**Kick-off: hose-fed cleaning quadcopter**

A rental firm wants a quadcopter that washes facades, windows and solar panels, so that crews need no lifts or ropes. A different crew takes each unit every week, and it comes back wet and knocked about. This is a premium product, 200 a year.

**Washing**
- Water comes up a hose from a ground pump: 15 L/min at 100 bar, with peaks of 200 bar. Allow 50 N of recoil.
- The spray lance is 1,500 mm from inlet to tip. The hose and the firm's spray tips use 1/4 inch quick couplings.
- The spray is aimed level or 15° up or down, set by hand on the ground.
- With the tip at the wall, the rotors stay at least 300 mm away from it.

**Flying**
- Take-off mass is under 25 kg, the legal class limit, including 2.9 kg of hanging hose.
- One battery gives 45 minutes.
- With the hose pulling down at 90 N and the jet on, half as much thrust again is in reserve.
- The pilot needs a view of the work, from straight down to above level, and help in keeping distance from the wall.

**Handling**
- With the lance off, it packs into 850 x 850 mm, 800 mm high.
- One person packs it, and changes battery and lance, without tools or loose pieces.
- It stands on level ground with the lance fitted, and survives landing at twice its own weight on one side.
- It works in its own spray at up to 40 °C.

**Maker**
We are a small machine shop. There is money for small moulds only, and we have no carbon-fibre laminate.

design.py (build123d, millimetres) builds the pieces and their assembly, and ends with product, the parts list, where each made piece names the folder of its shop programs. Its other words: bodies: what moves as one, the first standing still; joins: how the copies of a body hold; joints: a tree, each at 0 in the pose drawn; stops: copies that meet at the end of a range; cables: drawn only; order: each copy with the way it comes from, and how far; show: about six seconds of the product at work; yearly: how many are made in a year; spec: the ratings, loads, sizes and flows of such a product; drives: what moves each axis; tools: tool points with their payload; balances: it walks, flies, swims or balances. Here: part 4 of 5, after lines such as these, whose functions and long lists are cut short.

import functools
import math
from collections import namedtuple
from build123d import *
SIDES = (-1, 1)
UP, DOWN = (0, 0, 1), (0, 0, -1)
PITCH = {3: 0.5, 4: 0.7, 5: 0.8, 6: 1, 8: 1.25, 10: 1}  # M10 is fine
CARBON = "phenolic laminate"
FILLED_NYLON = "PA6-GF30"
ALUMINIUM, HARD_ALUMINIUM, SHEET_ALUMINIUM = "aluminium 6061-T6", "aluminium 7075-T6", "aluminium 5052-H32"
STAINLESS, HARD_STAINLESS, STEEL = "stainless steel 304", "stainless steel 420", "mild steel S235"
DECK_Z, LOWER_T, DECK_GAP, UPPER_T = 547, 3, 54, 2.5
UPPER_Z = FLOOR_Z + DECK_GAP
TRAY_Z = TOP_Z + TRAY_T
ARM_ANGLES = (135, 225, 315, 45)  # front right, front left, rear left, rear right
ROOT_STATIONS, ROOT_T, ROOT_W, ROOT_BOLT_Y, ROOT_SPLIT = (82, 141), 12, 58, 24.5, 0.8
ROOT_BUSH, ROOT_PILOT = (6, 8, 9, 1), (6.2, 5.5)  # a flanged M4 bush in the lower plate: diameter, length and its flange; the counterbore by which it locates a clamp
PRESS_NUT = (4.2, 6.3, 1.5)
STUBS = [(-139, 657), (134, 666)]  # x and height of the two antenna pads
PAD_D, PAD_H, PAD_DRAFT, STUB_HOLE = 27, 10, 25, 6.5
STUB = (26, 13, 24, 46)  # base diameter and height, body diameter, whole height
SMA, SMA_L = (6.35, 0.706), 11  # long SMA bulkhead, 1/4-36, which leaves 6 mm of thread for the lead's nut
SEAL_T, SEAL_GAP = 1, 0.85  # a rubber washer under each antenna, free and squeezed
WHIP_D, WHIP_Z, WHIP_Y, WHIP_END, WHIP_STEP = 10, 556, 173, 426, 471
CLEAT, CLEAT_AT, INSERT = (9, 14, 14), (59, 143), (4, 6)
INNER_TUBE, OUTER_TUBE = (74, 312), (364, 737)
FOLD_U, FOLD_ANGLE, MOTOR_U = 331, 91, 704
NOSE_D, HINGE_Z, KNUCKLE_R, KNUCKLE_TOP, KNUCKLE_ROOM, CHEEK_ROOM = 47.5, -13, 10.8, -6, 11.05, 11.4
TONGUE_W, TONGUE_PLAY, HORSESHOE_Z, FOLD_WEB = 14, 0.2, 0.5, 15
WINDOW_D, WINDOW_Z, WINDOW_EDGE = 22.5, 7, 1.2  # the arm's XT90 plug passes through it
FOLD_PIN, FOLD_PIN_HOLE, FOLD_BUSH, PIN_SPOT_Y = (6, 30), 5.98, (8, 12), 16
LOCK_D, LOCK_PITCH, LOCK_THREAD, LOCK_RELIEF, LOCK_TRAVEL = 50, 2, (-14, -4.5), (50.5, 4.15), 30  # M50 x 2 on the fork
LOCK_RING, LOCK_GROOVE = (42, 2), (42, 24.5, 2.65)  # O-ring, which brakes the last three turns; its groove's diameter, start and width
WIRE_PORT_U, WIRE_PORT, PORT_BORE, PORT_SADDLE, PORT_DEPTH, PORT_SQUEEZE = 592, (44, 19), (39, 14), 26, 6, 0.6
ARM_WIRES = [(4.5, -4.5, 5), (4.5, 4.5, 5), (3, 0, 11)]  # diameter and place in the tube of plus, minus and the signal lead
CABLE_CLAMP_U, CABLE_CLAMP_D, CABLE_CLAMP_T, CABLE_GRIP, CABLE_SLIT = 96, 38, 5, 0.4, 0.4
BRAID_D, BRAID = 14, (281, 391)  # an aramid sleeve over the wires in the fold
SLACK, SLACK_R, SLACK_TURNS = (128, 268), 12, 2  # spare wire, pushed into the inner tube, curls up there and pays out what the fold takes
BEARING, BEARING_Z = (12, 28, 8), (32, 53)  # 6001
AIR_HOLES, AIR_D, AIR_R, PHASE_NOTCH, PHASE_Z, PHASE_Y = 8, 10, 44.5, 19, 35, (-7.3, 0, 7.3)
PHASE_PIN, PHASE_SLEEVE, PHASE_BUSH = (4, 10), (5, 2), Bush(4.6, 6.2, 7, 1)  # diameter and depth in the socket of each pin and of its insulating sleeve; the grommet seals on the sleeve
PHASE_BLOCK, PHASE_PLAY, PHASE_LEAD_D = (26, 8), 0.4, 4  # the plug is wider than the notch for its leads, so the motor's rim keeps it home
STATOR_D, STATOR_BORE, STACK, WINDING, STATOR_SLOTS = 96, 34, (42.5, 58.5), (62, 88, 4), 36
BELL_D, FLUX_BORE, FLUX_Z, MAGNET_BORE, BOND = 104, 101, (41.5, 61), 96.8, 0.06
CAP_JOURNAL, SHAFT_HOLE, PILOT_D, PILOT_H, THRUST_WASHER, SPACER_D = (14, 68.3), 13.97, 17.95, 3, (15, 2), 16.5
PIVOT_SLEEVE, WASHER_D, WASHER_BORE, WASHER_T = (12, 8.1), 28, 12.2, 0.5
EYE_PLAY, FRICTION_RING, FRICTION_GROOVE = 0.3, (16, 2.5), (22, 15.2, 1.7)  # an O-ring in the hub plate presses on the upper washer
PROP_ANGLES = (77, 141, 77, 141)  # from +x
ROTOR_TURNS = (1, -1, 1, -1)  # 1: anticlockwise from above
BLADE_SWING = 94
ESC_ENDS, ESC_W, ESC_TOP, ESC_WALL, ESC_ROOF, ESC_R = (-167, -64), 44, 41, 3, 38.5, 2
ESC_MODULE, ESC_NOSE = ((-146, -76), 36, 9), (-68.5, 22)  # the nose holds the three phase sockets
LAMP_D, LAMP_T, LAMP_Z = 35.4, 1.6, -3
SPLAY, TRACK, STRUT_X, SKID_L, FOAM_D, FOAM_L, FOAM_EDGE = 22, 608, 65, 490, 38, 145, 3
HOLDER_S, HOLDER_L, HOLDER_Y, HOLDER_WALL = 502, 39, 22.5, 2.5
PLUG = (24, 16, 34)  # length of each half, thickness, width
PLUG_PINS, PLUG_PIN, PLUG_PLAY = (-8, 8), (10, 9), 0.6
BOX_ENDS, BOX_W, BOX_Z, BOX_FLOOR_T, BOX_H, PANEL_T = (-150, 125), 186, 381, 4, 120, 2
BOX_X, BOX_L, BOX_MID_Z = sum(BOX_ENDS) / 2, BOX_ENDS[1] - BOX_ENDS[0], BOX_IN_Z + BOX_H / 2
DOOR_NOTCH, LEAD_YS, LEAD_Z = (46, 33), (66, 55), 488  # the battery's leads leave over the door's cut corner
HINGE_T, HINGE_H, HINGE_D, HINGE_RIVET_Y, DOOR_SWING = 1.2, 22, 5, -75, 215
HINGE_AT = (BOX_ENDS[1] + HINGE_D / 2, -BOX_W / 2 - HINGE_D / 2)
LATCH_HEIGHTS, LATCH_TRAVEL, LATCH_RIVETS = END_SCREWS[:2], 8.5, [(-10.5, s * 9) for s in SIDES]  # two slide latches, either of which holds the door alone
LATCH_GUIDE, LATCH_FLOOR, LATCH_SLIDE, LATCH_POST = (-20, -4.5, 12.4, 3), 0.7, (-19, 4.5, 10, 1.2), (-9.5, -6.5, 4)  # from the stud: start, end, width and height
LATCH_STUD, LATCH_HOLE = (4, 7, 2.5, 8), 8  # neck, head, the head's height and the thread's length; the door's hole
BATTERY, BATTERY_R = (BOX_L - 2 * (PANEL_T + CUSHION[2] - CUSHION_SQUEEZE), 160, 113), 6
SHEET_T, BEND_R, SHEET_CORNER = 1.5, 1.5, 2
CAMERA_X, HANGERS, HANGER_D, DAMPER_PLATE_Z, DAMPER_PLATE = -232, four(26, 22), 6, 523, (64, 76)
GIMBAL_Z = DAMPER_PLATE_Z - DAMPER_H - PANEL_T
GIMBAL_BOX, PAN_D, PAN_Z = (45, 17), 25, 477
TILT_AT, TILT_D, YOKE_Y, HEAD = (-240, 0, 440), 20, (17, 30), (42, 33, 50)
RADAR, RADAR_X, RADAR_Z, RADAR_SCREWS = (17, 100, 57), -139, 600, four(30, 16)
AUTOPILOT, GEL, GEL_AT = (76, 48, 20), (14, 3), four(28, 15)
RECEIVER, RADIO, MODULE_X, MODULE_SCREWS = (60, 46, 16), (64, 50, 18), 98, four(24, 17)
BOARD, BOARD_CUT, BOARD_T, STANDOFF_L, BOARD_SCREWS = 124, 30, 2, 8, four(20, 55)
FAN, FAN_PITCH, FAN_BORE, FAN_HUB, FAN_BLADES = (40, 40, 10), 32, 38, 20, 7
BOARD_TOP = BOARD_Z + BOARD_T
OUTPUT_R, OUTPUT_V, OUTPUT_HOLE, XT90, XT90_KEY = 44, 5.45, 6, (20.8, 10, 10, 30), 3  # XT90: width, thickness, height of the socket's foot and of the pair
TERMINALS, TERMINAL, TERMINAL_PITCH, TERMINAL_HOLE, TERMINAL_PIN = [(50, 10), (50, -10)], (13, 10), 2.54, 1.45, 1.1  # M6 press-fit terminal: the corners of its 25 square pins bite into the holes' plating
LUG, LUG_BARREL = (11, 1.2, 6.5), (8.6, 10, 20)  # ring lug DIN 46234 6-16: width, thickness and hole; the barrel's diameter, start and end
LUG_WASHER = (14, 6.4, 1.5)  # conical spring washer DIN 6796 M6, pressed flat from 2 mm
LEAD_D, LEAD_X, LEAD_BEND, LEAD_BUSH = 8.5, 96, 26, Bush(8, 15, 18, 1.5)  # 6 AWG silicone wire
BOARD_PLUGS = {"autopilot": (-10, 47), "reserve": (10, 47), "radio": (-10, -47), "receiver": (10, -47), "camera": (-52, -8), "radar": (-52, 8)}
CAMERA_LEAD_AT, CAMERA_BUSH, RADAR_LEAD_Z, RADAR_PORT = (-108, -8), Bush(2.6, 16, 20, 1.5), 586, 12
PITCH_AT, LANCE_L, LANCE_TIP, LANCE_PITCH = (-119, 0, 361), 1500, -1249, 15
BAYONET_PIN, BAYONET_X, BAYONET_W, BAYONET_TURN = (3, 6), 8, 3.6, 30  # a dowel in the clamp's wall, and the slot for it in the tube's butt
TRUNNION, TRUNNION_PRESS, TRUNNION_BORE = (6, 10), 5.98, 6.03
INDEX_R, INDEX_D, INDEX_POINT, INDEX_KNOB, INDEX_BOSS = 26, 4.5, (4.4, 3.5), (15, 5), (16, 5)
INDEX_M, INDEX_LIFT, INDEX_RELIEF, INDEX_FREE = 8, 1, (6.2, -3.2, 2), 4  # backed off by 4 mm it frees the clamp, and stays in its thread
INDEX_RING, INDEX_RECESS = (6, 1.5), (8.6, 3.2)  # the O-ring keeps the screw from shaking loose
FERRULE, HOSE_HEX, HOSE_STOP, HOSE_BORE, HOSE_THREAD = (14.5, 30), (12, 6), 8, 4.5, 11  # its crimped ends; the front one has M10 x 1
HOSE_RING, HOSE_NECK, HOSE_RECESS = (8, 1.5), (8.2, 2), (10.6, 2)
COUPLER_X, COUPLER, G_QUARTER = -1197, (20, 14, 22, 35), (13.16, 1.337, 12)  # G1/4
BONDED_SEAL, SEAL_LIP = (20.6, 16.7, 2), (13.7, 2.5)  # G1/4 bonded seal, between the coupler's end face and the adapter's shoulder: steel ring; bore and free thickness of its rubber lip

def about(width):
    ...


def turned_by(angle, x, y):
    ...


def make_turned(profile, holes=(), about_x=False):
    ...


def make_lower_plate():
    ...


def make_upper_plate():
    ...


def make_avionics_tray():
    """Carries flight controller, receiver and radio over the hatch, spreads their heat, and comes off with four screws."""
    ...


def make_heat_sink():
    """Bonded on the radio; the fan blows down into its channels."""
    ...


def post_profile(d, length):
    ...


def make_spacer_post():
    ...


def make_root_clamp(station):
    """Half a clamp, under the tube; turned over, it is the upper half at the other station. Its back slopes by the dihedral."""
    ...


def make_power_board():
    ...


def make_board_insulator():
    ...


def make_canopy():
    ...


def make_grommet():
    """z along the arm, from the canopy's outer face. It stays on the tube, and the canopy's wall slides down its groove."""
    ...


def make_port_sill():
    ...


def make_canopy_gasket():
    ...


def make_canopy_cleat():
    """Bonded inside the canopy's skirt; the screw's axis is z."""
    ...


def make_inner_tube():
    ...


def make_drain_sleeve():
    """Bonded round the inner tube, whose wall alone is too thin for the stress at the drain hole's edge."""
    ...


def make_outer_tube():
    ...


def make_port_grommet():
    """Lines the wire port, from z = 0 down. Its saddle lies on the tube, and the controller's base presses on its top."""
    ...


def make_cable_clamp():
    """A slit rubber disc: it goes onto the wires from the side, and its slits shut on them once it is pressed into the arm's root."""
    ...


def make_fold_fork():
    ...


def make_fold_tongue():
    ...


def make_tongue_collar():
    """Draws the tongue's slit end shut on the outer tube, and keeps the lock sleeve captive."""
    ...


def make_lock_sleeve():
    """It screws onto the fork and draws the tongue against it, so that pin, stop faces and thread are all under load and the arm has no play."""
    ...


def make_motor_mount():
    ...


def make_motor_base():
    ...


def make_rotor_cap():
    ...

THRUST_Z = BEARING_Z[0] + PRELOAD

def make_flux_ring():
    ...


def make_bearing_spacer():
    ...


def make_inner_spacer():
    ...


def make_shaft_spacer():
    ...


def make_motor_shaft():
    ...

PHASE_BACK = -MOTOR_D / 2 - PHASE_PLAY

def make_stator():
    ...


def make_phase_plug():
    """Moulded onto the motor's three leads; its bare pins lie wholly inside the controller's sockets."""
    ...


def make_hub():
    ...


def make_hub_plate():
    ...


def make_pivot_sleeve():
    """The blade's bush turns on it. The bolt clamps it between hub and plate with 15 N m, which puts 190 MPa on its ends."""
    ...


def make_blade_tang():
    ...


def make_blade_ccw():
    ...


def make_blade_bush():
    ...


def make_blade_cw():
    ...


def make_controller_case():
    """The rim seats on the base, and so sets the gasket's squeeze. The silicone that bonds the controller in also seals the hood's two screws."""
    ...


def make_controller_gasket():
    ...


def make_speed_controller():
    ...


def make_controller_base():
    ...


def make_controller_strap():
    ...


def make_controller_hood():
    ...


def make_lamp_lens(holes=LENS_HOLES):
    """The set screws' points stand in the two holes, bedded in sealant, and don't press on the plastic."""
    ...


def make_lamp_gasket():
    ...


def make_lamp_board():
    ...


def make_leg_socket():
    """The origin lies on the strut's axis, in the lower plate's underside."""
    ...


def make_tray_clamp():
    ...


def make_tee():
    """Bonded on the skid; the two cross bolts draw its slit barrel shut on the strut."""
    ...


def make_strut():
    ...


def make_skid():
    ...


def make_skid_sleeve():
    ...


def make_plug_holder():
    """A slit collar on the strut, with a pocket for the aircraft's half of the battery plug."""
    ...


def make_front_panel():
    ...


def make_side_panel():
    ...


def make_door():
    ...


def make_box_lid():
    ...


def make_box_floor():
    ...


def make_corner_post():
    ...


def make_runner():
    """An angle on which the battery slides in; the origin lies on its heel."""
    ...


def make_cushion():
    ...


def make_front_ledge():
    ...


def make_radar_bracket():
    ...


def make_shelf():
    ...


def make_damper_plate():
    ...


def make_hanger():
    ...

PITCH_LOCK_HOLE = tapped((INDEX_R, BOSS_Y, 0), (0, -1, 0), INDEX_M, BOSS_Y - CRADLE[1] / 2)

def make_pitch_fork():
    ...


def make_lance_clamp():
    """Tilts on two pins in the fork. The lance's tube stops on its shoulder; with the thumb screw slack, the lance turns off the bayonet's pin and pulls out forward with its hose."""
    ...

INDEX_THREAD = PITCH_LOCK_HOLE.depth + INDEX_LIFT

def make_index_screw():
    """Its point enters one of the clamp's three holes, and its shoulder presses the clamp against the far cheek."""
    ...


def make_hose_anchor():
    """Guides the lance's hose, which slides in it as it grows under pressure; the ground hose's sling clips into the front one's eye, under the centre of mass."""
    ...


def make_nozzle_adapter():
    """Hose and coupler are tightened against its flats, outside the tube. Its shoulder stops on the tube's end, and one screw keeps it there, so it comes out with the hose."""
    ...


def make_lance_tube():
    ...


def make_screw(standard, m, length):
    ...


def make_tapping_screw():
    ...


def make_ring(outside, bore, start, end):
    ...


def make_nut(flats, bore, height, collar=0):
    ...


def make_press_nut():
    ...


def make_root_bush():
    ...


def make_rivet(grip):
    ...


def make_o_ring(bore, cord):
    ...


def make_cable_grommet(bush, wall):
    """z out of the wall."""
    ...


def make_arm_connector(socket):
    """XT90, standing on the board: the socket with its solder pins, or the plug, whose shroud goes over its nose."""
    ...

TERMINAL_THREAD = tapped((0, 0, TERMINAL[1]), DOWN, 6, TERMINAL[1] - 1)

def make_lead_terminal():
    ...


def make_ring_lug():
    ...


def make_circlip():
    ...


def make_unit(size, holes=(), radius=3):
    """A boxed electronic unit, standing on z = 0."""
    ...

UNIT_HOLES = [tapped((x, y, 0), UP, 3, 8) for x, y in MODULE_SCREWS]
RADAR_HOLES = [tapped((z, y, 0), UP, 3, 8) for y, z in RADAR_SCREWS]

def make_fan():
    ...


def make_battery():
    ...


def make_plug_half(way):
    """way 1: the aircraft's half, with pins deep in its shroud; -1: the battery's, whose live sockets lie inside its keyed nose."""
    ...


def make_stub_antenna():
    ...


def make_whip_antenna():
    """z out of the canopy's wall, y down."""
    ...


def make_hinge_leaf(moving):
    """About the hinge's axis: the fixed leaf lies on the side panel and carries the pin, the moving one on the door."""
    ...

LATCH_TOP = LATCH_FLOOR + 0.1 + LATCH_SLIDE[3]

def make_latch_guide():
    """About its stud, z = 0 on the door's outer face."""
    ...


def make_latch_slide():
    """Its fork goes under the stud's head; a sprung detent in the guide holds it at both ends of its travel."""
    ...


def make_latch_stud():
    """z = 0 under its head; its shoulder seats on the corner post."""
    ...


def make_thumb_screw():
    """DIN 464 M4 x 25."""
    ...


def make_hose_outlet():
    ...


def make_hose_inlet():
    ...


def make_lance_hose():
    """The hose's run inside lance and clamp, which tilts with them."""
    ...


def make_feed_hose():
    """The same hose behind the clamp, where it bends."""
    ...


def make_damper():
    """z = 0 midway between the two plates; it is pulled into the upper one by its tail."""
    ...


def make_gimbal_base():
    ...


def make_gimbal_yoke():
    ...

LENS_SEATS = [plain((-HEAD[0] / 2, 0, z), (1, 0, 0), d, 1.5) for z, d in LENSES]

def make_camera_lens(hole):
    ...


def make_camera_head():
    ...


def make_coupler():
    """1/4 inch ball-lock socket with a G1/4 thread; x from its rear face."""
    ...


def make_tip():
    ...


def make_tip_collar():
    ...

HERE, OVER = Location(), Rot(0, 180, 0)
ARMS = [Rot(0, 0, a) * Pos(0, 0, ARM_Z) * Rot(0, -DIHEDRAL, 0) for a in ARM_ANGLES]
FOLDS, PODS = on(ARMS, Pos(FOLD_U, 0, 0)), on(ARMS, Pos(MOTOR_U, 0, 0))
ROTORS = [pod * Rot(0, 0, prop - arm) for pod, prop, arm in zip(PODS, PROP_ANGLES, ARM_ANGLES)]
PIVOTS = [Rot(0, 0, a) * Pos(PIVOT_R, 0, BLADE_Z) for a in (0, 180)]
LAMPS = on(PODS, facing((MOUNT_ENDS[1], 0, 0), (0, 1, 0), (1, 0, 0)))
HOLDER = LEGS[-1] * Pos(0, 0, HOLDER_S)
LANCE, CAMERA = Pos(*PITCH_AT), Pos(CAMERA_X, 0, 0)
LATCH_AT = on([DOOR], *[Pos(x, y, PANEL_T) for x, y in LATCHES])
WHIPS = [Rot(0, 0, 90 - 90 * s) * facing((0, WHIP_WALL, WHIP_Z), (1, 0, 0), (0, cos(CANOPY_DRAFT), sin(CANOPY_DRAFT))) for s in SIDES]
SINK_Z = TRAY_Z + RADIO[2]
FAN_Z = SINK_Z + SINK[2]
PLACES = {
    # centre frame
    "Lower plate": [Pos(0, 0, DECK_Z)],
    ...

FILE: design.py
# Screws that have no lock nut take medium threadlocker. Near plastics, which it would craze, they are bought with a locking patch (DIN 267-28): so are the blade bolts,
# which clamp only steel sleeves and take 15 N m. The lug screws go in dry, on conical spring washers.
SCREWS = {
    "ISO7380 M3x4": ["Adapter screw"],
    "ISO7380 M3x6": ["Root key screw", "Fork key screw", "Tongue key screw", "Mount key screw"],
    "ISO7380 M3x8": ["Board screw", "Tray screw", "Unit screw", "Canopy screw", "Radar screw", "Controller screw", "Strap screw", "Lid screw", "Panel screw"],
    "ISO7380 M3x10": ["Post screw", "Upper screw", "Socket screw", "Floor screw", "Hinge screw"],
    "ISO7380 M3x12": ["Shelf screw", "Shelf bolt", "Pitch screw"],
    "ISO7380 M3x16": ["Holder screw", "Fan screw"],
    "ISO7380 M3x30": ["Cross bolt", "Hanger bolt"],
    "ISO7380 M4x10": ["Anchor screw"],
    "ISO7380 M5x12": ["Thrust screw"],
    "ISO7380 M6x10": ["Lug screw"],
    "ISO4762 M3x12": ["Fork pinch screw", "Tongue pinch screw", "Mount pinch screw", "Leg pinch screw"],
    "ISO4762 M4x10": ["Outer motor screw", "Ear screw"],
    "ISO4762 M4x12": ["Inner motor screw", "Hub screw"],
    "ISO4762 M4x60": ["Root bolt"],
    "ISO4762 M8x30": ["Blade bolt"],
}
STANDARD = {name: size for size, names in SCREWS.items() for name in names}


def placed(name, piece):
    return [place * piece for place in PLACES[name]]


def screws(name):
    standard, size = STANDARD[name].split(" M")
    return placed(name, make_screw(standard, *map(int, size.split("x"))))


if __name__ == "__main__":
    lock_nut, blade_washer = make_nut(5.5, 3, 2.4, 1.6), make_ring(WASHER_D, WASHER_BORE, 0, WASHER_T)
    assembly = Compound(children=[
        *placed("Lower plate", make_lower_plate()),  # Lower plate
        *placed("Upper plate", make_upper_plate()),  # Upper plate
        *placed("Spacer post", make_spacer_post()),  # Spacer post
        *screws("Post screw"),  # Post screw
        *screws("Shelf screw"),  # Shelf screw
        *screws("Upper screw"),  # Upper screw
        *placed("Low clamp", make_root_clamp(ROOT_STATIONS[0])),  # Low clamp
        *placed("Tall clamp", make_root_clamp(ROOT_STATIONS[1])),  # Tall clamp
        *screws("Root bolt"),  # Root bolt
        *placed("Root nut", make_root_bush()),  # Root nut
        *screws("Root key screw"),  # Root key screw
        *placed("Power board", make_power_board()),  # Power board
        *placed("Board insulator", make_board_insulator()),  # Board insulator
        *placed("Board standoff", make_ring(PRESS_NUT[0], 3, 0, STANDOFF_L)),  # Board standoff
        *screws("Board screw"),  # Board screw
        *placed("Arm socket", make_arm_connector(True)),  # Arm socket
        *placed("Arm plug", make_arm_connector(False)),  # Arm plug
        *placed("Lead terminal", make_lead_terminal()),  # Lead terminal
        *placed("Ring lug", make_ring_lug()),  # Ring lug
        *placed("Lug washer", make_ring(*LUG_WASHER[:2], 0, LUG_WASHER[2])),  # Lug washer
        *screws("Lug screw"),  # Lug screw
        *placed("Lead grommet", make_cable_grommet(LEAD_BUSH, LOWER_T)),  # Lead grommet
        *placed("Camera grommet", make_cable_grommet(CAMERA_BUSH, LOWER_T)),  # Camera grommet
        *placed("Avionics tray", make_avionics_tray()),  # Avionics tray
        *screws("Tray screw"),  # Tray screw
        *placed("Tray nut", make_press_nut()),  # Tray nut
        *placed("Gel pad", make_turned(post_profile(*GEL))),  # Gel pad
        *placed("Flight controller", make_unit(AUTOPILOT)),  # Flight controller
        *placed("RTK receiver", make_unit(RECEIVER, UNIT_HOLES)),  # RTK receiver
        *placed("Radio", make_unit(RADIO, UNIT_HOLES)),  # Radio
        *placed("Heat sink", make_heat_sink()),  # Heat sink
        *placed("Fan", make_fan()),  # Fan
        *screws("Fan screw"),  # Fan screw
        *screws("Unit screw"),  # Unit screw
        *placed("Radar", make_unit(RADAR[::-1], RADAR_HOLES)),  # Radar
        *placed("Radar bracket", make_radar_bracket()),  # Radar bracket
        *screws("Radar screw"),  # Radar screw
        *screws("Shelf bolt"),  # Shelf bolt
        *placed("Shelf nut", lock_nut),  # Shelf nut
        *placed("Canopy", make_canopy()),  # Canopy
        *placed("Canopy gasket", make_canopy_gasket()),  # Canopy gasket
        *placed("Canopy cleat", make_canopy_cleat()),  # Canopy cleat
        *placed("Cleat insert", make_ring(INSERT[0], 3, -INSERT[1], 0)),  # Cleat insert
        *screws("Canopy screw"),  # Canopy screw
        *placed("Arm grommet", make_grommet()),  # Arm grommet
        *placed("Port sill", make_port_sill()),  # Port sill
        *placed("Stub washer", make_ring(STUB[0], STUB_HOLE, 0, SEAL_T)),  # Stub washer
        *placed("Whip washer", make_ring(WHIP_D, STUB_HOLE, 0, SEAL_T)),  # Whip washer
        *placed("Stub antenna", make_stub_antenna()),  # Stub antenna
        *placed("Whip antenna", make_whip_antenna()),  # Whip antenna
        *placed("Antenna nut", make_nut(8, SMA[0], 2)),  # Antenna nut
        *placed("Inner tube", make_inner_tube()),  # Inner tube
        *placed("Drain sleeve", make_drain_sleeve()),  # Drain sleeve
        *placed("Outer tube", make_outer_tube()),  # Outer tube
        *placed("Cable clamp", make_cable_clamp()),  # Cable clamp
        *placed("Fold fork", make_fold_fork()),  # Fold fork
        *placed("Fold tongue", make_fold_tongue()),  # Fold tongue
        *placed("Lock sleeve", make_lock_sleeve()),  # Lock sleeve
        *placed("Sleeve ring", make_o_ring(*LOCK_RING)),  # Sleeve ring
        *placed("Fold pin", make_turned(post_profile(*FOLD_PIN))),  # Fold pin
        *placed("Fold bush", make_ring(FOLD_BUSH[0], FOLD_PIN[0] + 0.04, 0, FOLD_BUSH[1])),  # Fold bush
        *screws("Fork pinch screw"),  # Fork pinch screw
        *screws("Fork key screw"),  # Fork key screw
        *placed("Tongue collar", make_tongue_collar()),  # Tongue collar
        *screws("Tongue pinch screw"),  # Tongue pinch screw
        *screws("Tongue key screw"),  # Tongue key screw
        *placed("Motor mount", make_motor_mount()),  # Motor mount
        *screws("Mount pinch screw"),  # Mount pinch screw
        *screws("Mount key screw"),  # Mount key screw
        *placed("Lamp lens", make_lamp_lens()),  # Lamp lens
        *placed("Lamp gasket", make_lamp_gasket()),  # Lamp gasket
        *placed("Lamp board", make_lamp_board()),  # Lamp board
        *placed("Lens screw", make_turned([(0, -4), (1, -4), (1.5, -3.5), (1.5, 0), (0, 0)])),  # Lens screw
        *placed("Controller case", make_controller_case()),  # Controller case
        *placed("Controller gasket", make_controller_gasket()),  # Controller gasket
        *placed("Speed controller", make_speed_controller()),  # Speed controller
        *placed("Phase grommet", make_cable_grommet(PHASE_BUSH, ESC_WALL)),  # Phase grommet
        *placed("Port grommet", make_port_grommet()),  # Port grommet
        *placed("Controller base", make_controller_base()),  # Controller base
        *screws("Controller screw"),  # Controller screw
        *placed("Controller hood", make_controller_hood()),  # Controller hood
        *placed("Hood screw", make_tapping_screw()),  # Hood screw
        *placed("Controller strap", make_controller_strap()),  # Controller strap
        *screws("Strap screw"),  # Strap screw
        *placed("Motor base", make_motor_base()),  # Motor base
        *screws("Inner motor screw"),  # Inner motor screw
        *screws("Outer motor screw"),  # Outer motor screw
        *placed("Stator", make_stator()),  # Stator
        *placed("Phase plug", make_phase_plug()),  # Phase plug
        *placed("Bearing outer ring", make_ring(BEARING[1], 17.7, 0, BEARING[2])),  # Bearing outer ring
        *placed("Bearing inner ring", make_ring(17.1, BEARING[0], 0, BEARING[2])),  # Bearing inner ring
        *placed("Bearing spacer", make_bearing_spacer()),  # Bearing spacer
        *placed("Circlip", make_circlip()),  # Circlip
        *placed("Rotor cap", make_rotor_cap()),  # Rotor cap
        *placed("Flux ring", make_flux_ring()),  # Flux ring
        *placed("Magnet ring", make_ring(FLUX_BORE - BOND, MAGNET_BORE, *STACK)),  # Magnet ring
        *placed("Motor shaft", make_motor_shaft()),  # Motor shaft
        *placed("Inner spacer", make_inner_spacer()),  # Inner spacer
        *placed("Shaft spacer", make_shaft_spacer()),  # Shaft spacer
        *placed("Thrust washer", make_ring(THRUST_WASHER[0], 5.3, THRUST_Z - THRUST_WASHER[1], THRUST_Z)),  # Thrust washer
        *screws("Thrust screw"),  # Thrust screw
        *placed("Hub", make_hub()),  # Hub
        *screws("Hub screw"),  # Hub screw
        *placed("Hub plate", make_hub_plate()),  # Hub plate
        *screws("Blade bolt"),  # Blade bolt
        *placed("Pivot sleeve", make_pivot_sleeve()),  # Pivot sleeve
        *placed("Lower blade washer", blade_washer),  # Lower blade washer
        *placed("Upper blade washer", blade_washer),  # Upper blade washer
        *placed("Friction ring", make_o_ring(*FRICTION_RING)),  # Friction ring
        *placed("Blade bush", make_blade_bush()),  # Blade bush
        *placed("Blade tang", make_blade_tang()),  # Blade tang
        *placed("Blade CCW", make_blade_ccw()),  # Blade CCW
        *placed("Blade CW", make_blade_cw()),  # Blade CW
        *placed("Leg socket", make_leg_socket()),  # Leg socket
        *screws("Socket screw"),  # Socket screw
        *placed("Strut", make_strut()),  # Strut
        *placed("Tray clamp", make_tray_clamp()),  # Tray clamp
        *screws("Leg pinch screw"),  # Leg pinch screw
        *screws("Cross bolt"),  # Cross bolt
        *placed("Cross nut", lock_nut),  # Cross nut
        *placed("Tee", make_tee()),  # Tee
        *placed("Skid", make_skid()),  # Skid
        *placed("Skid sleeve", make_skid_sleeve()),  # Skid sleeve
        *placed("Plug holder", make_plug_holder()),  # Plug holder
        *screws("Holder screw"),  # Holder screw
        *placed("Holder nut", lock_nut),  # Holder nut
        *placed("Power socket", make_plug_half(1)),  # Power socket
        *placed("Battery plug", make_plug_half(-1)),  # Battery plug
        *placed("Box floor", make_box_floor()),  # Box floor
        *screws("Ear screw"),  # Ear screw
        *placed("Corner post", make_corner_post()),  # Corner post
        *screws("Floor screw"),  # Floor screw
        *placed("Box lid", make_box_lid()),  # Box lid
        *screws("Lid screw"),  # Lid screw
        *placed("Front panel", make_front_panel()),  # Front panel
        *placed("Side panel", make_side_panel()),  # Side panel
        *screws("Panel screw"),  # Panel screw
        *placed("Front ledge", make_front_ledge()),  # Front ledge
        *placed("Ledge rivet", make_rivet(PANEL_T + SHEET_T)),  # Ledge rivet
        *placed("Door", make_door()),  # Door
        *placed("Fixed hinge leaf", make_hinge_leaf(False)),  # Fixed hinge leaf
        *placed("Moving hinge leaf", make_hinge_leaf(True)),  # Moving hinge leaf
        *screws("Hinge screw"),  # Hinge screw
        *placed("Hinge rivet", make_rivet(PANEL_T + HINGE_T)),  # Hinge rivet
        *placed("Latch guide", make_latch_guide()),  # Latch guide
        *placed("Latch slide", make_latch_slide()),  # Latch slide
        *placed("Latch stud", make_latch_stud()),  # Latch stud
        *placed("Latch rivet", make_rivet(PANEL_T + LATCH_FLOOR)),  # Latch rivet
        *placed("Runner", make_runner()),  # Runner
        *placed("Battery", make_battery()),  # Battery
        *placed("Cushion", make_cushion()),  # Cushion
        *placed("Shelf", make_shelf()),  # Shelf
        *placed("Hanger", make_hanger()),  # Hanger
        *screws("Hanger bolt"),  # Hanger bolt
        *placed("Hanger nut", lock_nut),  # Hanger nut
        *placed("Damper plate", make_damper_plate()),  # Damper plate
        *placed("Damper", make_damper()),  # Damper
        *placed("Gimbal base", make_gimbal_base()),  # Gimbal base
        *placed("Gimbal yoke", make_gimbal_yoke()),  # Gimbal yoke
        *placed("Camera head", make_camera_head()),  # Camera head
        *placed("Wide lens", make_camera_lens(LENS_SEATS[0])),  # Wide lens
        *placed("Zoom lens", make_camera_lens(LENS_SEATS[1])),  # Zoom lens
        *placed("Pitch fork", make_pitch_fork()),  # Pitch fork
        *screws("Pitch screw"),  # Pitch screw
        *placed("Trunnion", make_turned(post_profile(*TRUNNION))),  # Trunnion
        *placed("Index screw", make_index_screw()),  # Index screw
        *placed("Index ring", make_o_ring(*INDEX_RING)),  # Index ring
        *placed("Lance clamp", make_lance_clamp()),  # Lance clamp
        *placed("Bayonet pin", make_turned(post_profile(*BAYONET_PIN))),  # Bayonet pin
        *placed("Clamp screw", make_thumb_screw()),  # Clamp screw
        *placed("Hose anchor", make_hose_anchor()),  # Hose anchor
        *screws("Anchor screw"),  # Anchor screw
        *placed("Hose inlet", make_hose_inlet()),  # Hose inlet
        *placed("Feed hose", make_feed_hose()),  # Feed hose
        *placed("Lance hose", make_lance_hose()),  # Lance hose
        *placed("Hose outlet", make_hose_outlet()),  # Hose outlet
        *placed("Hose ring", make_o_ring(*HOSE_RING)),  # Hose ring
        *placed("Lance tube", make_lance_tube()),  # Lance tube
        *placed("Nozzle adapter", make_nozzle_adapter()),  # Nozzle adapter
        *screws("Adapter screw"),  # Adapter screw
        *placed("Seal ring", make_ring(*BONDED_SEAL[:2], 0, BONDED_SEAL[2])),  # Seal ring
        *placed("Seal lip", make_ring(BONDED_SEAL[1], SEAL_LIP[0], *about(SEAL_LIP[1]))),  # Seal lip
        *placed("Coupler", make_coupler()),  # Coupler
        *placed("Tip", make_tip()),  # Tip
        *placed("Tip collar", make_tip_collar()),  # Tip collar
    ])


# ================================================================ the product
def copies(*names, part=0, of=1):
    """The names of all copies of these pieces, or of one of several equal shares of them."""
    return [f"{name}-{i + 1}" for name in names for i in range(part * len(PLACES[name]) // of, (part + 1) * len(PLACES[name]) // of)]


def point(frame, *at):
    return [round(v, 3) for v in (frame * Pos(*at)).position]


def way(frame, *direction):
    return [round(v, 5) for v in (frame * Pos(*direction)).position - frame.position]


def put(names, toward=UP, travel=40):
    """Steps that bring these copies in from a direction of their own; copies that come the same way share a step."""
    steps = {}
    for copy in copies(names) if isinstance(names, str) else names:
        name, _, number = copy.rpartition("-")
        steps.setdefault(tuple(round(v, 4) + 0 for v in way(PLACES[name][int(number) - 1], *toward)), []).append(copy)
    return [{"put": together, "from": list(direction), "travel": travel} for direction, together in steps.items()]


def group(name, first, *steps):
    return [{"group": name, "steps": [{"put": first}, *(s for some in steps for s in some)]}]


def bring(name, direction, travel):
    return [{"put": ["@" + name], "from": list(direction), "travel": travel}]


def pairs(some, others, how):
    """Joins each copy to its own counterpart, or several copies to the one that they share."""
    some, others = (copies(x) if isinstance(x, str) else x for x in (some, others))
    return [[copy, others[i * len(others) // len(some)], how] for i, copy in enumerate(some)]


def made(material, finish, *names):
    return {name: {"folder": name.lower().replace(" ", "_"), "material": material, "finish": finish} for name in names}


def bought(what, finish, grams, material, threads=(), **more):
    return {"bought": what, "finish": finish, "grams": grams, "material": material, **({"threads": list(threads)} if threads else {}), **more}


def thread(male, d, pitch, start, end):
    return {"male": male, "d": d, "pitch": pitch, "from": list(start), "to": list(end)}


def sockets(holes):
    return [thread(False, h.d, PITCH[h.d], h.at, Vector(h.at) + Vector(h.along) * h.thread) for h in holes]


CORNER_NAMES = ("front right", "front left", "rear left", "rear right")
AHEAD, ASTERN, TO_LEFT, TO_RIGHT = (-1, 0, 0), (1, 0, 0), (0, -1, 0), (0, 1, 0)
ANODISED, WEAVE, BLACK, BRIGHT = "#232325 anodised", "#29292b plastic", "#1e1e20 plastic", "stainless steel"
BLACKENED, WHITE, YELLOW = "blackened steel", "#efefec plastic", "#e0a820 plastic"
BLACK_SCREWS = ("Panel screw", "Lid screw", "Floor screw", "Ear screw", "Hinge screw", "Mount pinch screw", "Inner motor screw", "Outer motor screw", "Strap screw")
GIMBAL, DOOR_HINGE, POWER_PLUG = "camera gimbal with two brushless servo motors, 12 V 6 W", "black stainless butt hinge 22 x 30", "keyed anti-spark battery connector, 10 mm contacts, 200 A, 400 A peak"
ARM_CONNECTOR, DOOR_LATCH = "XT90 connector, 45 A, 90 A peak", "stainless slide latch with sprung detent, 8.5 mm travel"
PRESSURE_HOSE = "braided thermoplastic pressure hose DN 6, 35 MPa, with crimped ends: 1/4 inch quick plug and M10 x 1 male"
NOZZLE_TIP, MOTOR_SET = "1/4 inch quick-plug fan tip, 25 degrees, 1.5 mm", "frameless outrunner motor 9616, 100 rpm/V, 52 V 40 A, 80 A peak, with three insulated leads"
NOZZLE_SEAL = "self-centring bonded seal G1/4, stainless and NBR, 40 MPa"

PIECES = {
    **made(CARBON, WEAVE, "Lower plate", "Upper plate", "Inner tube", "Drain sleeve", "Outer tube", "Strut", "Skid", "Lance tube", "Box floor", "Box lid", "Front panel", "Side panel", "Door", "Shelf", "Damper plate"),
    **made(ALUMINIUM, ANODISED, "Spacer post", "Low clamp", "Tall clamp", "Lock sleeve", "Tongue collar", "Motor mount", "Controller case", "Controller strap", "Motor base", "Rotor cap", "Leg socket", "Tray clamp", "Tee", "Corner post", "Hanger", "Hose anchor", "Pitch fork", "Lance clamp", "Heat sink"),
    **made(HARD_ALUMINIUM, ANODISED, "Fold fork", "Fold tongue", "Hub", "Hub plate", "Blade tang"),
    **made(ALUMINIUM, "aluminium", "Bearing spacer"),
    **made(SHEET_ALUMINIUM, ANODISED, "Controller base", "Radar bracket", "Front ledge", "Avionics tray"),
    **made(STAINLESS, BRIGHT, "Inner spacer", "Shaft spacer"),
    **made(STAINLESS, BLACKENED, "Nozzle adapter"),
    **made(HARD_STAINLESS, BRIGHT, "Pivot sleeve", "Motor shaft"),
    **made(HARD_STAINLESS, BLACKENED, "Index screw"),
    **made(STEEL, "black paint", "Flux ring"),
    **made(FILLED_NYLON, "#2e2e30 plastic", "Blade CCW", "Blade CW"),
    **made("ASA", WHITE, "Canopy", "Port sill"),
    **made("ASA", BLACK, "Controller hood", "Runner"),
    **made("PC", "clear", "Lamp lens"),
    **made("PA12", BLACK, "Canopy cleat", "Plug holder"),
    **made("rubber EPDM", "black rubber", "Arm grommet", "Port grommet", "Cable clamp"),
    **made("foam", "#343436 plastic", "Skid sleeve", "Canopy gasket", "Cushion", "Controller gasket", "Lamp gasket"),
    **made("PET", WHITE, "Board insulator"),
    **made("FR4", "green plastic", "Power board"),
    **made("FR4", BLACK, "Lamp board"),
    **{name: {"bought": size, "finish": BLACKENED if name in BLACK_SCREWS else BRIGHT} for name, size in STANDARD.items()},
    **{name: {"bought": "ISO10511 M3", "finish": BRIGHT} for name in ("Shelf nut", "Cross nut", "Holder nut", "Hanger nut")},
    **{name: bought("plastic thrust washer 12.2 x 28 x 0.5", BLACK, 0.35, "acetal (POM)") for name in ("Lower blade washer", "Upper blade washer")},
    **{name: {"bought": "BEARING 6001"} for name in ("Bearing outer ring", "Bearing inner ring")},
    **{name: {"bought": "ORING {}x{}".format(*size)} for name, size in (("Sleeve ring", LOCK_RING), ("Friction ring", FRICTION_RING), ("Index ring", INDEX_RING), ("Hose ring", HOSE_RING))},
    "Root nut": bought("flanged press-in bush M4, 6 x 8, knurled", BRIGHT, 1.5, STAINLESS, [thread(False, 4, PITCH[4], (0, 0, ROOT_BUSH[1]), (0, 0, -ROOT_BUSH[3]))]),
    "Tray nut": {"bought": "CLINCH M3"},
    "Board standoff": {"bought": f"STANDOFF M3x{STANDOFF_L}"},
    "Cleat insert": {"bought": f"INSERT M3x{INSERT[1]}"},
    "Hood screw": {"bought": "TAPPING 2.9x9.5", "finish": BRIGHT},
    **{name: {"bought": "ISO2338 {}x{}".format(*size), "finish": BRIGHT} for name, size in (("Fold pin", FOLD_PIN), ("Trunnion", TRUNNION), ("Bayonet pin", BAYONET_PIN))},
    "Lens screw": bought("set screw ISO 4026 M3 x 4 with locking patch", BLACKENED, 0.2, STAINLESS, [thread(True, 3, PITCH[3], (0, 0, 0), (0, 0, -4))]),
    **{name: {"bought": f"RIVET 3x{PANEL_T + t:g}", "finish": BRIGHT, "material": STAINLESS} for name, t in (("Ledge rivet", SHEET_T), ("Hinge rivet", HINGE_T), ("Latch rivet", LATCH_FLOOR))},
    "Thrust washer": bought("heavy washer DIN 7349 M5", BRIGHT, 2.4, STAINLESS),
    "Fold bush": bought("plain bush 6 x 8 x 12", "bronze", 2, "phosphor bronze"),
    "Blade bush": bought("knurled moulding-in bush 12 x 14 x 10", "bronze", 3.5, "phosphor bronze"),
    "Seal ring": bought(NOZZLE_SEAL, BLACKENED, 1.8, STAINLESS),
    "Seal lip": bought(NOZZLE_SEAL, "black rubber", 0.2, "rubber NBR"),
    "Fan": bought("fan 40 x 40 x 10, ball bearings, 12 V 0.7 W", BLACK, 14, "PBT-GF30"),
    "Circlip": bought("circlip DIN 472 28 x 1.2", BLACKENED, 2, "spring steel", flexible=True),
    "Stator": bought(MOTOR_SET, "copper", 430, "electrical steel M270-35A"),
    "Phase plug": bought("overmoulded 3-pole plug, 4 mm pins in insulating sleeves, 80 A", BLACK, 10, "PA6"),
    "Magnet ring": bought(MOTOR_SET, "nickel", 74, "NdFeB"),
    "Speed controller": bought("potted field-oriented speed controller, 14 cells, 120 A, with 4 mm phase sockets and 12 AWG leads", BLACK, 80, "epoxy"),
    "Flight controller": bought("flight controller with two IMUs, a barometer and two power inputs, 5 V 4 W", "#d8741c plastic", 95, ALUMINIUM),
    "RTK receiver": bought("dual-antenna RTK receiver, 12 V 1.5 W", "aluminium", 55, ALUMINIUM, sockets(UNIT_HOLES)),
    "Radio": bought("control and video radio, 2.4 GHz, 12 V 8 W", BLACK, 75, ALUMINIUM, sockets(UNIT_HOLES)),
    "Radar": bought("77 GHz obstacle radar, 12 V 2.5 W", BLACK, 95, "PBT-GF30", sockets(RADAR_HOLES)),
    "Phase grommet": bought("cable grommet 4.6 x 6.2 for a 3 mm wall", "black rubber", 0.1, "rubber EPDM"),
    "Lead grommet": bought("cable grommet 8 x 15 for a 3 mm wall", "black rubber", 0.9, "rubber EPDM"),
    "Camera grommet": bought("split cable grommet 2.6 x 16 for a 3 mm wall", "black rubber", 1.6, "rubber EPDM"),
    "Arm socket": bought(ARM_CONNECTOR, YELLOW, 7, "PA6"),
    "Arm plug": bought(ARM_CONNECTOR, YELLOW, 7, "PA6"),
    "Lead terminal": bought("press-fit terminal M6, 13 x 13, 25 pins, 250 A", "nickel", 13, "brass C360", sockets([TERMINAL_THREAD])),
    "Ring lug": bought("crimp ring lug DIN 46234 6-16", "nickel", 4.5, "copper"),
    "Lug washer": bought("conical spring washer DIN 6796 M6", BRIGHT, 1.4, "stainless spring steel 301"),
    "Gel pad": bought("self-adhesive damping pad 14 x 3", "#3c78c8 plastic", 0.5, "silicone"),
    "Stub antenna": bought("helical GNSS antenna with SMA bulkhead", BLACK, 20, "ABS", [thread(True, *SMA, (0, 0, 0), (0, 0, -SMA_L))]),
    "Whip antenna": bought("2.4 GHz elbow antenna with SMA bulkhead", BLACK, 16, "ABS", [thread(True, *SMA, (0, 0, 0), (0, 0, -SMA_L))]),
    "Stub washer": bought("rubber washer 26 x 6.5 x 1", "black rubber", 0.6, "rubber EPDM"),
    "Whip washer": bought("rubber washer 10 x 6.5 x 1", "black rubber", 0.1, "rubber EPDM"),
    "Antenna nut": bought("SMA nut 1/4-36", "brass", 0.5, "brass C360", [thread(False, *SMA, (0, 0, 0), (0, 0, 2))]),
    "Battery": bought("semi-solid lithium battery, 14 cells, 51.8 V 41 Ah, with handle, 200 A fuse, protection board and thermistor", "#161618 plastic", 9000, "PC-ABS V0"),
    "Power socket": bought(POWER_PLUG, YELLOW, 28, "PA6"),
    "Battery plug": bought(POWER_PLUG, YELLOW, 30, "PA6"),
    "Fixed hinge leaf": bought(DOOR_HINGE, BLACKENED, 5, STAINLESS),
    "Moving hinge leaf": bought(DOOR_HINGE, BLACKENED, 5, STAINLESS),
    "Latch guide": bought(DOOR_LATCH, BLACKENED, 3, STAINLESS),
    "Latch slide": bought(DOOR_LATCH, BLACKENED, 5, STAINLESS),
    "Latch stud": bought("latch stud with hexagon socket, M3 x 8, neck 4 x 4", BLACKENED, 1.3, STAINLESS, [thread(True, 3, PITCH[3], (0, 0, -LATCH_TOP - PANEL_T), (0, 0, -LATCH_TOP - PANEL_T - LATCH_STUD[3]))]),
    "Clamp screw": bought("knurled thumb screw DIN 464 M4 x 25", BLACKENED, 9, STAINLESS, [thread(True, 4, PITCH[4], (0, 0, 0), (0, 0, -25))]),
    "Hose inlet": bought(PRESSURE_HOSE, BRIGHT, 36, STAINLESS),
    "Feed hose": bought(PRESSURE_HOSE, "black rubber", 19, "TPE"),
    "Lance hose": bought(PRESSURE_HOSE, "black rubber", 119, "TPE"),
    "Hose outlet": bought(PRESSURE_HOSE, BRIGHT, 30, STAINLESS, [thread(True, 10, PITCH[10], (-HOSE_NECK[1], 0, 0), (-HOSE_THREAD, 0, 0))]),
    "Damper": bought("gimbal damper ball 13 mm", "black rubber", 1.2, "silicone"),
    "Gimbal base": bought(GIMBAL, "#2a2a2c plastic", 40, ALUMINIUM),
    "Gimbal yoke": bought(GIMBAL, "#2a2a2c plastic", 45, ALUMINIUM),
    "Camera head": bought(GIMBAL, "#2a2a2c plastic", 50, ALUMINIUM),
    "Wide lens": bought(GIMBAL, "#5c4a2c plastic", 0.2, "glass"),
    "Zoom lens": bought(GIMBAL, "#5c4a2c plastic", 0.6, "glass"),
    "Coupler": bought("1/4 inch ball-lock quick coupler, G1/4, 35 MPa", "brass", 62, "brass C360", [thread(False, *G_QUARTER[:2], (0, 0, 0), (-G_QUARTER[2], 0, 0))]),
    "Tip": bought(NOZZLE_TIP, BRIGHT, 20, "stainless steel 420"),
    "Tip collar": bought(NOZZLE_TIP, "#22d878 plastic", 3, "PP"),
}
for name, male in (("Fold fork", True), ("Lock sleeve", False)):
    PIECES[name]["threads"] = [thread(male, LOCK_D, LOCK_PITCH, (LOCK_THREAD[0], 0, 0), (LOCK_THREAD[1], 0, 0))]
PIECES["Index screw"]["threads"] = [thread(True, INDEX_M, PITCH[INDEX_M], (0, 0, INDEX_RELIEF[1]), (0, 0, -INDEX_THREAD))]
PIECES["Pitch fork"]["threads"] = sockets([PITCH_LOCK_HOLE])

OUTER_ARM = ("Outer tube", "Fold tongue", "Tongue collar", "Fold bush", "Sleeve ring", "Tongue pinch screw", "Tongue key screw", "Motor mount", "Mount pinch screw", "Mount key screw", "Lamp lens", "Lamp gasket", "Lamp board", "Lens screw",
             "Controller case", "Controller gasket", "Speed controller", "Phase grommet", "Port grommet", "Controller base", "Controller screw", "Controller hood", "Hood screw", "Controller strap", "Strap screw",
             "Motor base", "Inner motor screw", "Outer motor screw", "Stator", "Phase plug", "Bearing outer ring", "Bearing spacer", "Circlip")
ROTOR = ("Rotor cap", "Flux ring", "Magnet ring", "Motor shaft", "Inner spacer", "Shaft spacer", "Thrust washer", "Thrust screw", "Bearing inner ring",
         "Hub", "Hub screw", "Hub plate", "Blade bolt", "Pivot sleeve", "Lower blade washer", "Upper blade washer", "Friction ring")
UNLOCKED, INDEX_BACK, INDEX_OUT = 360 * LOCK_TRAVEL / LOCK_PITCH, *(360 * travel / PITCH[INDEX_M] for travel in (INDEX_FREE, INDEX_THREAD))
LATCH_NAMES = ("lower latch", "upper latch")


def stowed(k):
    """The hub across the arm, and both blades folded back along it."""
    corner = CORNER_NAMES[k]
    return {f"{corner} rotor": (ARM_ANGLES[k] + 90 - PROP_ANGLES[k]) % 360, f"{corner} blade 1": 90, f"{corner} blade 2": -90}


bodies = {"frame": ["Lower plate-1"]}
joints, stops, drives, moulded_in = [], [], [], []

for k, corner in enumerate(CORNER_NAMES):
    share, fold, pod = functools.partial(copies, part=k, of=4), FOLDS[k], PODS[k]
    bodies |= {f"{corner} arm": share(*OUTER_ARM), f"{corner} sleeve": share("Lock sleeve"), f"{corner} rotor": share(*ROTOR)}
    joints += [
        {"name": f"{corner} fold", "type": "hinge", "on": "frame", "moves": f"{corner} arm", "at": point(fold, 0, 0, HINGE_Z), "axis": way(fold, 0, 1, 0), "range": [0, FOLD_ANGLE],
         "after": {f"{corner} lock": UNLOCKED, **stowed(k)}, "holds_by": share("Lock sleeve", "Fold fork")},
        # The sleeve is captive on the outer arm and folds with it; its thread is the fork's, which stands still against the open arm.
        {"name": f"{corner} lock", "type": "screw", "on": f"{corner} arm", "moves": f"{corner} sleeve", "at": point(fold, 0, 0, 0), "axis": way(fold, 1, 0, 0), "pitch": LOCK_PITCH, "range": [0, UNLOCKED], "comes_out": True},
        {"name": f"{corner} rotor", "type": "hinge", "on": f"{corner} arm", "moves": f"{corner} rotor", "at": point(pod, 0, 0, STACK[0]), "axis": way(pod, *UP)},
    ]
    stops += [{"joint": f"{corner} fold", "at": at, "between": share("Fold tongue", "Fold fork")} for at in (0, FOLD_ANGLE)]
    drives += [{"joint": f"{corner} rotor", "by": share("Stator", "Magnet ring"), "rated": 3.8, "peak": 7.6, "speed": 19800}]  # 40 A and 80 A; the propeller takes the peak torque at 3,300 rpm
    for j, blade in enumerate(copies("Blade CCW" if ROTOR_TURNS[k] > 0 else "Blade CW", part=k // 2, of=2)):
        name, pivot = f"{corner} blade {j + 1}", ROTORS[k] * PIVOTS[j]
        bush, tang = share("Blade bush")[j], share("Blade tang")[j]
        bodies[name] = [blade, bush, tang]
        moulded_in += [[bush, tang, "press"], [blade, tang, "overmould"], [blade, bush, "overmould"]]
        joints += [{"name": name, "type": "hinge", "on": f"{corner} rotor", "moves": name, "at": point(pivot, 0, 0, 0), "axis": way(pivot, *UP), "range": [-BLADE_SWING, BLADE_SWING],
                    "holds_by": [share("Upper blade washer")[j], blade]}]
bodies |= {
    "lance": copies("Lance clamp", "Bayonet pin", "Clamp screw", "Lance tube", "Nozzle adapter", "Adapter screw", "Lance hose", "Hose outlet", "Hose ring", "Seal ring", "Seal lip", "Coupler", "Tip", "Tip collar"),
    "index screw": copies("Index screw", "Index ring"),
    "gimbal yoke": copies("Gimbal yoke"),
    "camera": copies("Camera head", "Wide lens", "Zoom lens"),
    "door": copies("Door", "Moving hinge leaf", "Hinge rivet", "Latch guide", "Latch rivet") + copies("Cushion")[2:],
    **{name: [slide] for name, slide in zip(LATCH_NAMES, copies("Latch slide"))},
}
joints += [
    {"name": "lance pitch", "type": "hinge", "on": "frame", "moves": "lance", "at": list(PITCH_AT), "axis": TO_RIGHT, "range": [-LANCE_PITCH, LANCE_PITCH], "after": {"lance lock": INDEX_BACK}, "holds_by": ["Index screw-1", "Lance clamp-1"],
     "flexes": "Feed hose-1"},
    {"name": "lance lock", "type": "screw", "on": "frame", "moves": "index screw", "at": point(LANCE, INDEX_R, 0, 0), "axis": TO_RIGHT, "pitch": PITCH[INDEX_M], "range": [0, INDEX_OUT], "comes_out": True},
    {"name": "camera pan", "type": "hinge", "on": "frame", "moves": "gimbal yoke", "at": [CAMERA_X, 0, PAN_Z], "axis": UP, "range": [-90, 90]},
    {"name": "camera tilt", "type": "hinge", "on": "gimbal yoke", "moves": "camera", "at": list(TILT_AT), "axis": TO_RIGHT, "range": [-90, 25]},
    {"name": "door", "type": "hinge", "on": "frame", "moves": "door", "at": [*HINGE_AT, BOX_MID_Z], "axis": DOWN, "range": [0, DOOR_SWING], "after": dict.fromkeys(LATCH_NAMES, LATCH_TRAVEL), "holds_by": ["Latch slide-1", "Latch stud-1"]},
]
stops += [{"joint": "lance pitch", "at": s * LANCE_PITCH, "between": ["Lance clamp-1", "Pitch fork-1"]} for s in SIDES]
for k, (name, latch) in enumerate(zip(LATCH_NAMES, LATCH_AT)):
    halves = copies("Latch slide", "Latch guide", part=k, of=2)
    joints += [{"name": name, "type": "slide", "on": "door", "moves": name, "at": point(latch, LATCH_POST[0], 0, LATCH_TOP), "axis": TO_LEFT, "range": [0, LATCH_TRAVEL], "holds_by": halves}]
    stops += [{"joint": name, "at": at, "between": halves} for at in (0, LATCH_TRAVEL)]
drives += [{"joint": "camera pan", "by": ["Gimbal base-1", "Gimbal yoke-1"], "rated": 0.03, "peak": 0.06, "speed": 60}, {"joint": "camera tilt", "by": ["Gimbal yoke-1", "Camera head-1"], "rated": 0.03, "peak": 0.06, "speed": 60}]

joins = [
    *pairs("Tray nut", "Upper plate", "press"), *pairs("Board standoff", "Lower plate", "press"), *pairs("Low clamp", "Inner tube", "clamp"), *pairs("Tall clamp", "Inner tube", "clamp"),
    *pairs("Root nut", "Lower plate", "press"), *pairs("Board insulator", "Lower plate", "glue"), *pairs("Heat sink", "Radio", "glue"), *moulded_in,
    *pairs("Controller gasket", "Controller base", "glue"), *pairs("Lamp gasket", "Lamp lens", "glue"),
    *pairs("Gel pad", "Avionics tray", "glue"), *pairs("Gel pad", "Flight controller", "glue"),
    *pairs("Arm socket", "Power board", "solder"), *pairs("Lead terminal", "Power board", "press"), *pairs(copies("Lead grommet", "Camera grommet"), "Lower plate", "snap"),
    *pairs("Arm plug", "Arm socket", "press"), *pairs("Phase plug", "Speed controller", "press"), ["Battery plug-1", "Power socket-1", "press"],  # plugs are held by their sprung contacts, and pull out by hand
    *pairs("Canopy gasket", "Lower plate", "glue"), *pairs("Canopy cleat", "Canopy", "glue"), *pairs("Arm grommet", "Inner tube", "press"), *pairs("Port sill", "Arm grommet", "glue"),
    *pairs("Cleat insert", "Canopy cleat", "press"),  # knurled, and melted in with an iron
    *pairs("Fold fork", "Inner tube", "clamp"), *pairs("Fold tongue", "Outer tube", "clamp"), *pairs("Tongue collar", "Fold tongue", "clamp"), *pairs("Motor mount", "Outer tube", "clamp"), *pairs("Controller strap", "Outer tube", "clamp"),
    *pairs("Fold pin", "Fold fork", "press"), *pairs("Fold bush", "Fold tongue", "press"), *pairs("Lamp board", "Lamp lens", "glue"), *pairs("Speed controller", "Controller case", "glue"),
    *pairs("Cable clamp", "Inner tube", "press"), *pairs("Phase grommet", "Controller case", "snap"), *pairs("Port grommet", "Outer tube", "glue"), *pairs("Drain sleeve", "Inner tube", "glue"),
    *pairs("Stator", "Motor base", "glue"), *pairs("Bearing outer ring", "Motor base", "press"), *pairs("Circlip", "Motor base", "snap"),
    *pairs("Motor shaft", "Rotor cap", "press"), *pairs("Flux ring", "Rotor cap", "glue"), *pairs("Magnet ring", "Flux ring", "glue"), *pairs("Bearing inner ring", "Motor shaft", "press"),
    *pairs("Leg socket", "Strut", "clamp"), *pairs("Tray clamp", "Strut", "clamp"), *pairs("Tee", "Strut", "clamp"), *pairs("Tee", "Skid", "glue"), *pairs("Skid sleeve", "Skid", "glue"),
    ["Plug holder-1", "Strut-4", "clamp"], ["Power socket-1", "Plug holder-1", "glue"],
    *pairs("Runner", "Box floor", "glue"), *pairs("Cushion", ["Front panel-1", "Door-1"], "glue"), *pairs("Damper", "Damper plate", "snap"), *pairs("Damper", "Gimbal base", "snap"),
    *pairs("Trunnion", "Pitch fork", "press"), ["Lance clamp-1", "Lance tube-1", "clamp"], *pairs("Bayonet pin", "Lance clamp", "press"),
    ["Hose inlet-1", "Feed hose-1", "crimp"], ["Hose outlet-1", "Lance hose-1", "crimp"],
    ["Tip-1", "Coupler-1", "press"],
]


def wire(d, finish, *stations):
    """Each station: body, frame, point and direction in that frame."""
    return {"d": d, "finish": finish + " rubber", "through": [[body, point(frame, *at), way(frame, *direction)] for body, frame, at, direction in stations]}


def fixed(*stations):
    return [("frame", HERE, at, direction) for at, direction in stations]


def arm_wires(k):
    arm, flat, outer = ARMS[k], Rot(0, 0, ARM_ANGLES[k]), f"{CORNER_NAMES[k]} arm"
    top, under, out, level = BOARD_TOP + XT90[3], ESC_ROOF - ESC_MODULE[2], ASTERN, TRAY_Z + 13
    i, s = (math.copysign(1, v) for v in turned_by(ARM_ANGLES[k], 1, 0))

    def coil(start):
        steps, lead = 4 * SLACK_TURNS, (SLACK[1] - SLACK[0]) / (2 * math.pi * SLACK_TURNS)
        return [("frame", arm, (SLACK[0] + (SLACK[1] - SLACK[0]) * n / steps, *turned_by(start + 90 * n, SLACK_R, 0)), (1, *turned_by(start + 90 * n, 0, SLACK_R / lead * (0 < n < steps)))) for n in range(steps + 1)]

    def run(v, w, rise):
        clamped = [("frame", arm, (CABLE_CLAMP_U + x, v, w), out) for x in (0, CABLE_CLAMP_T)]
        return [*clamped, *coil(math.degrees(math.atan2(w, v))), ("frame", arm, (FOLD_U - 2 * FOLD_WEB, v, w), out), (outer, arm, (FOLD_U + 2 * FOLD_WEB, v, w), out),
                (outer, arm, (rise - 16, v, w), out), (outer, arm, (rise, v, w + 16), UP), (outer, arm, (rise, v, under), UP)]

    power = [wire(d, colour, ("frame", flat, (OUTPUT_R, j * OUTPUT_V, top), UP), ("frame", flat, (OUTPUT_R + 3 * d, j * OUTPUT_V, top + 3 * d), out),
                  ("frame", arm, (INNER_TUBE[0] + 2, v, w + 6), (1, 0, -1)), *run(v, w, WIRE_PORT_U + 6))
             for j, colour, (d, v, w) in zip(SIDES, ("red", "black"), ARM_WIRES)]
    d, v, w = ARM_WIRES[-1]
    signal = wire(d, "black", *fixed(((i * 22, s * AUTOPILOT[1] / 2, level), (0, s, 0)), ((i * 22, s * 29, level), (0, s, 0)), ((i * 22, s * 40, level - 11), DOWN), ((i * 22, s * 40, UPPER_Z - 4), DOWN),
                                     ((i * 35, s * 42, UPPER_Z - 17), (i, s * 0.3, 0))), ("frame", arm, (INNER_TUBE[0], v, w), out), *run(v, w, WIRE_PORT_U - 4))
    braid = wire(BRAID_D, "grey", *((body, arm, (u, 0, WINDOW_Z), out) for body, u in (("frame", BRAID[0]), ("frame", FOLD_U - FOLD_WEB), (outer, FOLD_U + FOLD_WEB), (outer, BRAID[1]))))
    lamp = wire(2.5, "black", (outer, arm, (WIRE_PORT_U + 15, 0, under), DOWN), (outer, arm, (WIRE_PORT_U + 15, 0, 12), DOWN), (outer, arm, (WIRE_PORT_U + 27, 0, 0), out), (outer, LAMPS[k], (0, 0, LAMP_Z - LAMP_T), UP))
    phases = [wire(PHASE_LEAD_D, "black", (outer, PODS[k], (PHASE_BACK, y, PHASE_Z), out), (outer, PODS[k], (-WINDING[1] / 2, y, PHASE_Z), out),
                   (outer, PODS[k], (-WINDING[0] / 2 - PHASE_LEAD_D, y, STACK[0] - WINDING[2]), (1, 0, 0.9))) for y in (-PHASE_LEAD_D - 0.5, 0, PHASE_LEAD_D + 0.5)]
    return [*power, signal, braid, lamp, *phases]


def battery_wires(j, colour):
    """j = 0: plus, 1: minus. From the pack to its plug, and from the socket to the power board."""
    pin, (x, y), r, low = PLUG_PINS[1 - j], TERMINALS[j], LEAD_BEND, DECK_Z - LEAD_BEND
    across, rear, bow = LEAD_YS[j], BOX_ENDS[1] + 4 + 10 * j, 26 - 11 * j
    return [
        wire(LEAD_D, colour, *fixed(((BOX_X + BATTERY[0] / 2, across, LEAD_Z), ASTERN), ((rear, across, LEAD_Z), ASTERN), ((rear + r, across + r, LEAD_Z), TO_RIGHT)),
             ("frame", HOLDER, (rear - STRUT_X, HOLDER_Y, pin), AHEAD), ("frame", HOLDER, (1.5 * PLUG[0], HOLDER_Y, pin), AHEAD)),
        wire(LEAD_D, colour, ("frame", HOLDER, (-PLUG[0] / 2, HOLDER_Y, pin), AHEAD),
             *fixed(((bow, 111 - 3 * j, 513 - 6 * j), (0, -0.9, 0.4)), ((bow, 70, low), TO_LEFT), ((bow, y + r, low), TO_LEFT), ((bow + r, y, low), ASTERN), ((LEAD_X - r, y, low), ASTERN),
                    ((LEAD_X, y, DECK_Z), UP), ((x + LUG_BARREL[2], y, BOARD_TOP + TERMINAL[1] + LUG_BARREL[0] / 2), AHEAD))),
    ]


def from_board(plug, *stations):
    return wire(3, "black", *fixed(((*BOARD_PLUGS[plug], BOARD_TOP), UP), *stations))


UNIT_Z, ROOF_LEAD_Z, CAMERA_LEAD_Z = TRAY_Z + 10, TRAY_Z + 30, DAMPER_PLATE_Z + 13
# Supply rails
#   51.8 V (58.8 V full), 50 A hovering, 95 A with the hose, 160 A at 130 N a rotor, 270 A for a moment on a low pack:
#     battery and its 200 A fuse -> 6 AWG leads -> 200 A anti-spark plug -> ring lugs -> 250 A terminals -> power board, with a suppressor diode
#     -> an XT90 plug and a 12 AWG pair to each speed controller (13 A, 24 A, 40 A, 68 A); the arms have no fuses, since one that blew would drop the aircraft
#   Four 100 V step-downs on the power board give 1 A each, and each has its own fuse:
#     5 V -> flight controller, 0.8 A (with the current and voltage signals); 5 V reserve -> its second power input, on a lead of its own
#     12 V link -> radio, its fan and RTK receiver, 0.85 A; 12 V payload -> camera gimbal and radar, 0.7 A (one lead each, which also carries its data)
#   5 V, 0.1 A: each speed controller's auxiliary output -> the navigation lamp of its arm
# Each stator's three insulated 4 mm2 leads end in a plug that is sealed into its controller, which takes its command over a signal lead from the flight controller; there are no brakes or encoders.
# A controller's leads come with their plugs on, and are drawn in or out through the wire port and the fold's windows; the slit cable clamp goes on last.
# The gimbal holds its own drivers and encoders. The disarm command stops the motors, and pulling the battery plug cuts every rail.
# The radar's range gate begins at 1.5 m, beyond the lance; with the tip at the wall, the wall is only 1.2 m from the radar, which ignores it.
# The antenna leads are long enough for the canopy to lift clear. The plugs of the thin leads are not drawn
cables = [
    *(w for k in range(4) for w in arm_wires(k)), *battery_wires(0, "red"), *battery_wires(1, "black"),
    *(from_board(plug, ((x, y, TRAY_Z + 2), UP), ((x, y - 11, TRAY_Z + 13), TO_LEFT), ((x, AUTOPILOT[1] / 2, TRAY_Z + 13), TO_LEFT)) for plug, (x, y) in BOARD_PLUGS.items() if plug in ("autopilot", "reserve")),
    *(from_board(plug, ((s * 10, -50, TRAY_Z - 2), UP), ((s * 24, -52, UNIT_Z), (s, 0, 0)), ((s * 72, -52, UNIT_Z), (s, 0, 0)), ((s * 86, -38, UNIT_Z), TO_RIGHT), ((s * 86, -size[1] / 2, UNIT_Z), TO_RIGHT))
      for plug, s, size in (("receiver", 1, RECEIVER), ("radio", -1, RADIO))),
    from_board("radar", ((-52, 8, RADAR_LEAD_Z - 12), UP), ((-64, 8, RADAR_LEAD_Z), AHEAD), ((RADAR_X + 15, 0, RADAR_LEAD_Z), AHEAD), ((RADAR_X, 0, RADAR_LEAD_Z), AHEAD)),
    from_board("camera", ((-52, -8, 566), UP), ((-64, -8, 578), AHEAD), ((-96, -8, 578), AHEAD), ((*CAMERA_LEAD_AT, 566), DOWN), ((*CAMERA_LEAD_AT, CAMERA_LEAD_Z + 11), DOWN), ((-119, -8, CAMERA_LEAD_Z), AHEAD),
               ((CAMERA_X + 12, 0, CAMERA_LEAD_Z), AHEAD), ((CAMERA_X, 0, CAMERA_LEAD_Z - 12), DOWN), ((CAMERA_X, 0, GIMBAL_Z + PANEL_T), DOWN)),
    *(wire(3, "grey", *fixed(((s * AUTOPILOT[0] / 2, 0, UNIT_Z), (s, 0, 0)), ((s * (MODULE_X - size[0] / 2), 0, UNIT_Z), (s, 0, 0)))) for s, size in ((1, RECEIVER), (-1, RADIO))),
    wire(2, "black", *fixed(((FAN[0] / 2 - MODULE_X, -10, FAN_Z + 2), ASTERN), ((RADIO[0] / 2 - MODULE_X + 11, -10, SINK_Z + 3), DOWN), ((RADIO[0] / 2 - MODULE_X, -10, UNIT_Z), AHEAD))),
    *(wire(2.5, "black", *fixed(((x, 0, z + SEAL_GAP - SMA_L), DOWN), *(((u, v, ROOF_LEAD_Z), heading) for u, v, heading in loop), ((100, s * 8, ROOF_LEAD_Z), ASTERN), ((112, s * 8, TRAY_Z + RECEIVER[2]), DOWN)))
      for s, (x, z), loop in zip(SIDES, STUBS, ([(STUBS[0][0], -9, TO_LEFT), (STUBS[0][0], -30, TO_LEFT), (-109, -60, ASTERN), (40, -60, ASTERN)], [(122, 12, (-1, 1, 0)), (70, 50, AHEAD), (0, 50, AHEAD), (-21, 29, TO_LEFT), (0, 8, ASTERN)]))),
    *(wire(2.5, "black", ("frame", whip, (0, 0, SEAL_GAP - SMA_L), DOWN), *fixed(((0, s * 123.5, WHIP_Z + 8), UP), ((0, s * 127.5, UPPER_Z - 10), UP), ((0, s * 127.5, UNIT_Z - 10), UP), ((0, s * 117, UNIT_Z), (0, -s, 0)), ((-30, s * 85, UNIT_Z), AHEAD), ((-75, s * 85, UNIT_Z), AHEAD),
                                                                    ((-104, s * 50, UNIT_Z), (0, -s, 0)), ((-104, s * RADIO[1] / 2, UNIT_Z), (0, -s, 0)))) for s, whip in zip(SIDES, WHIPS)),
]
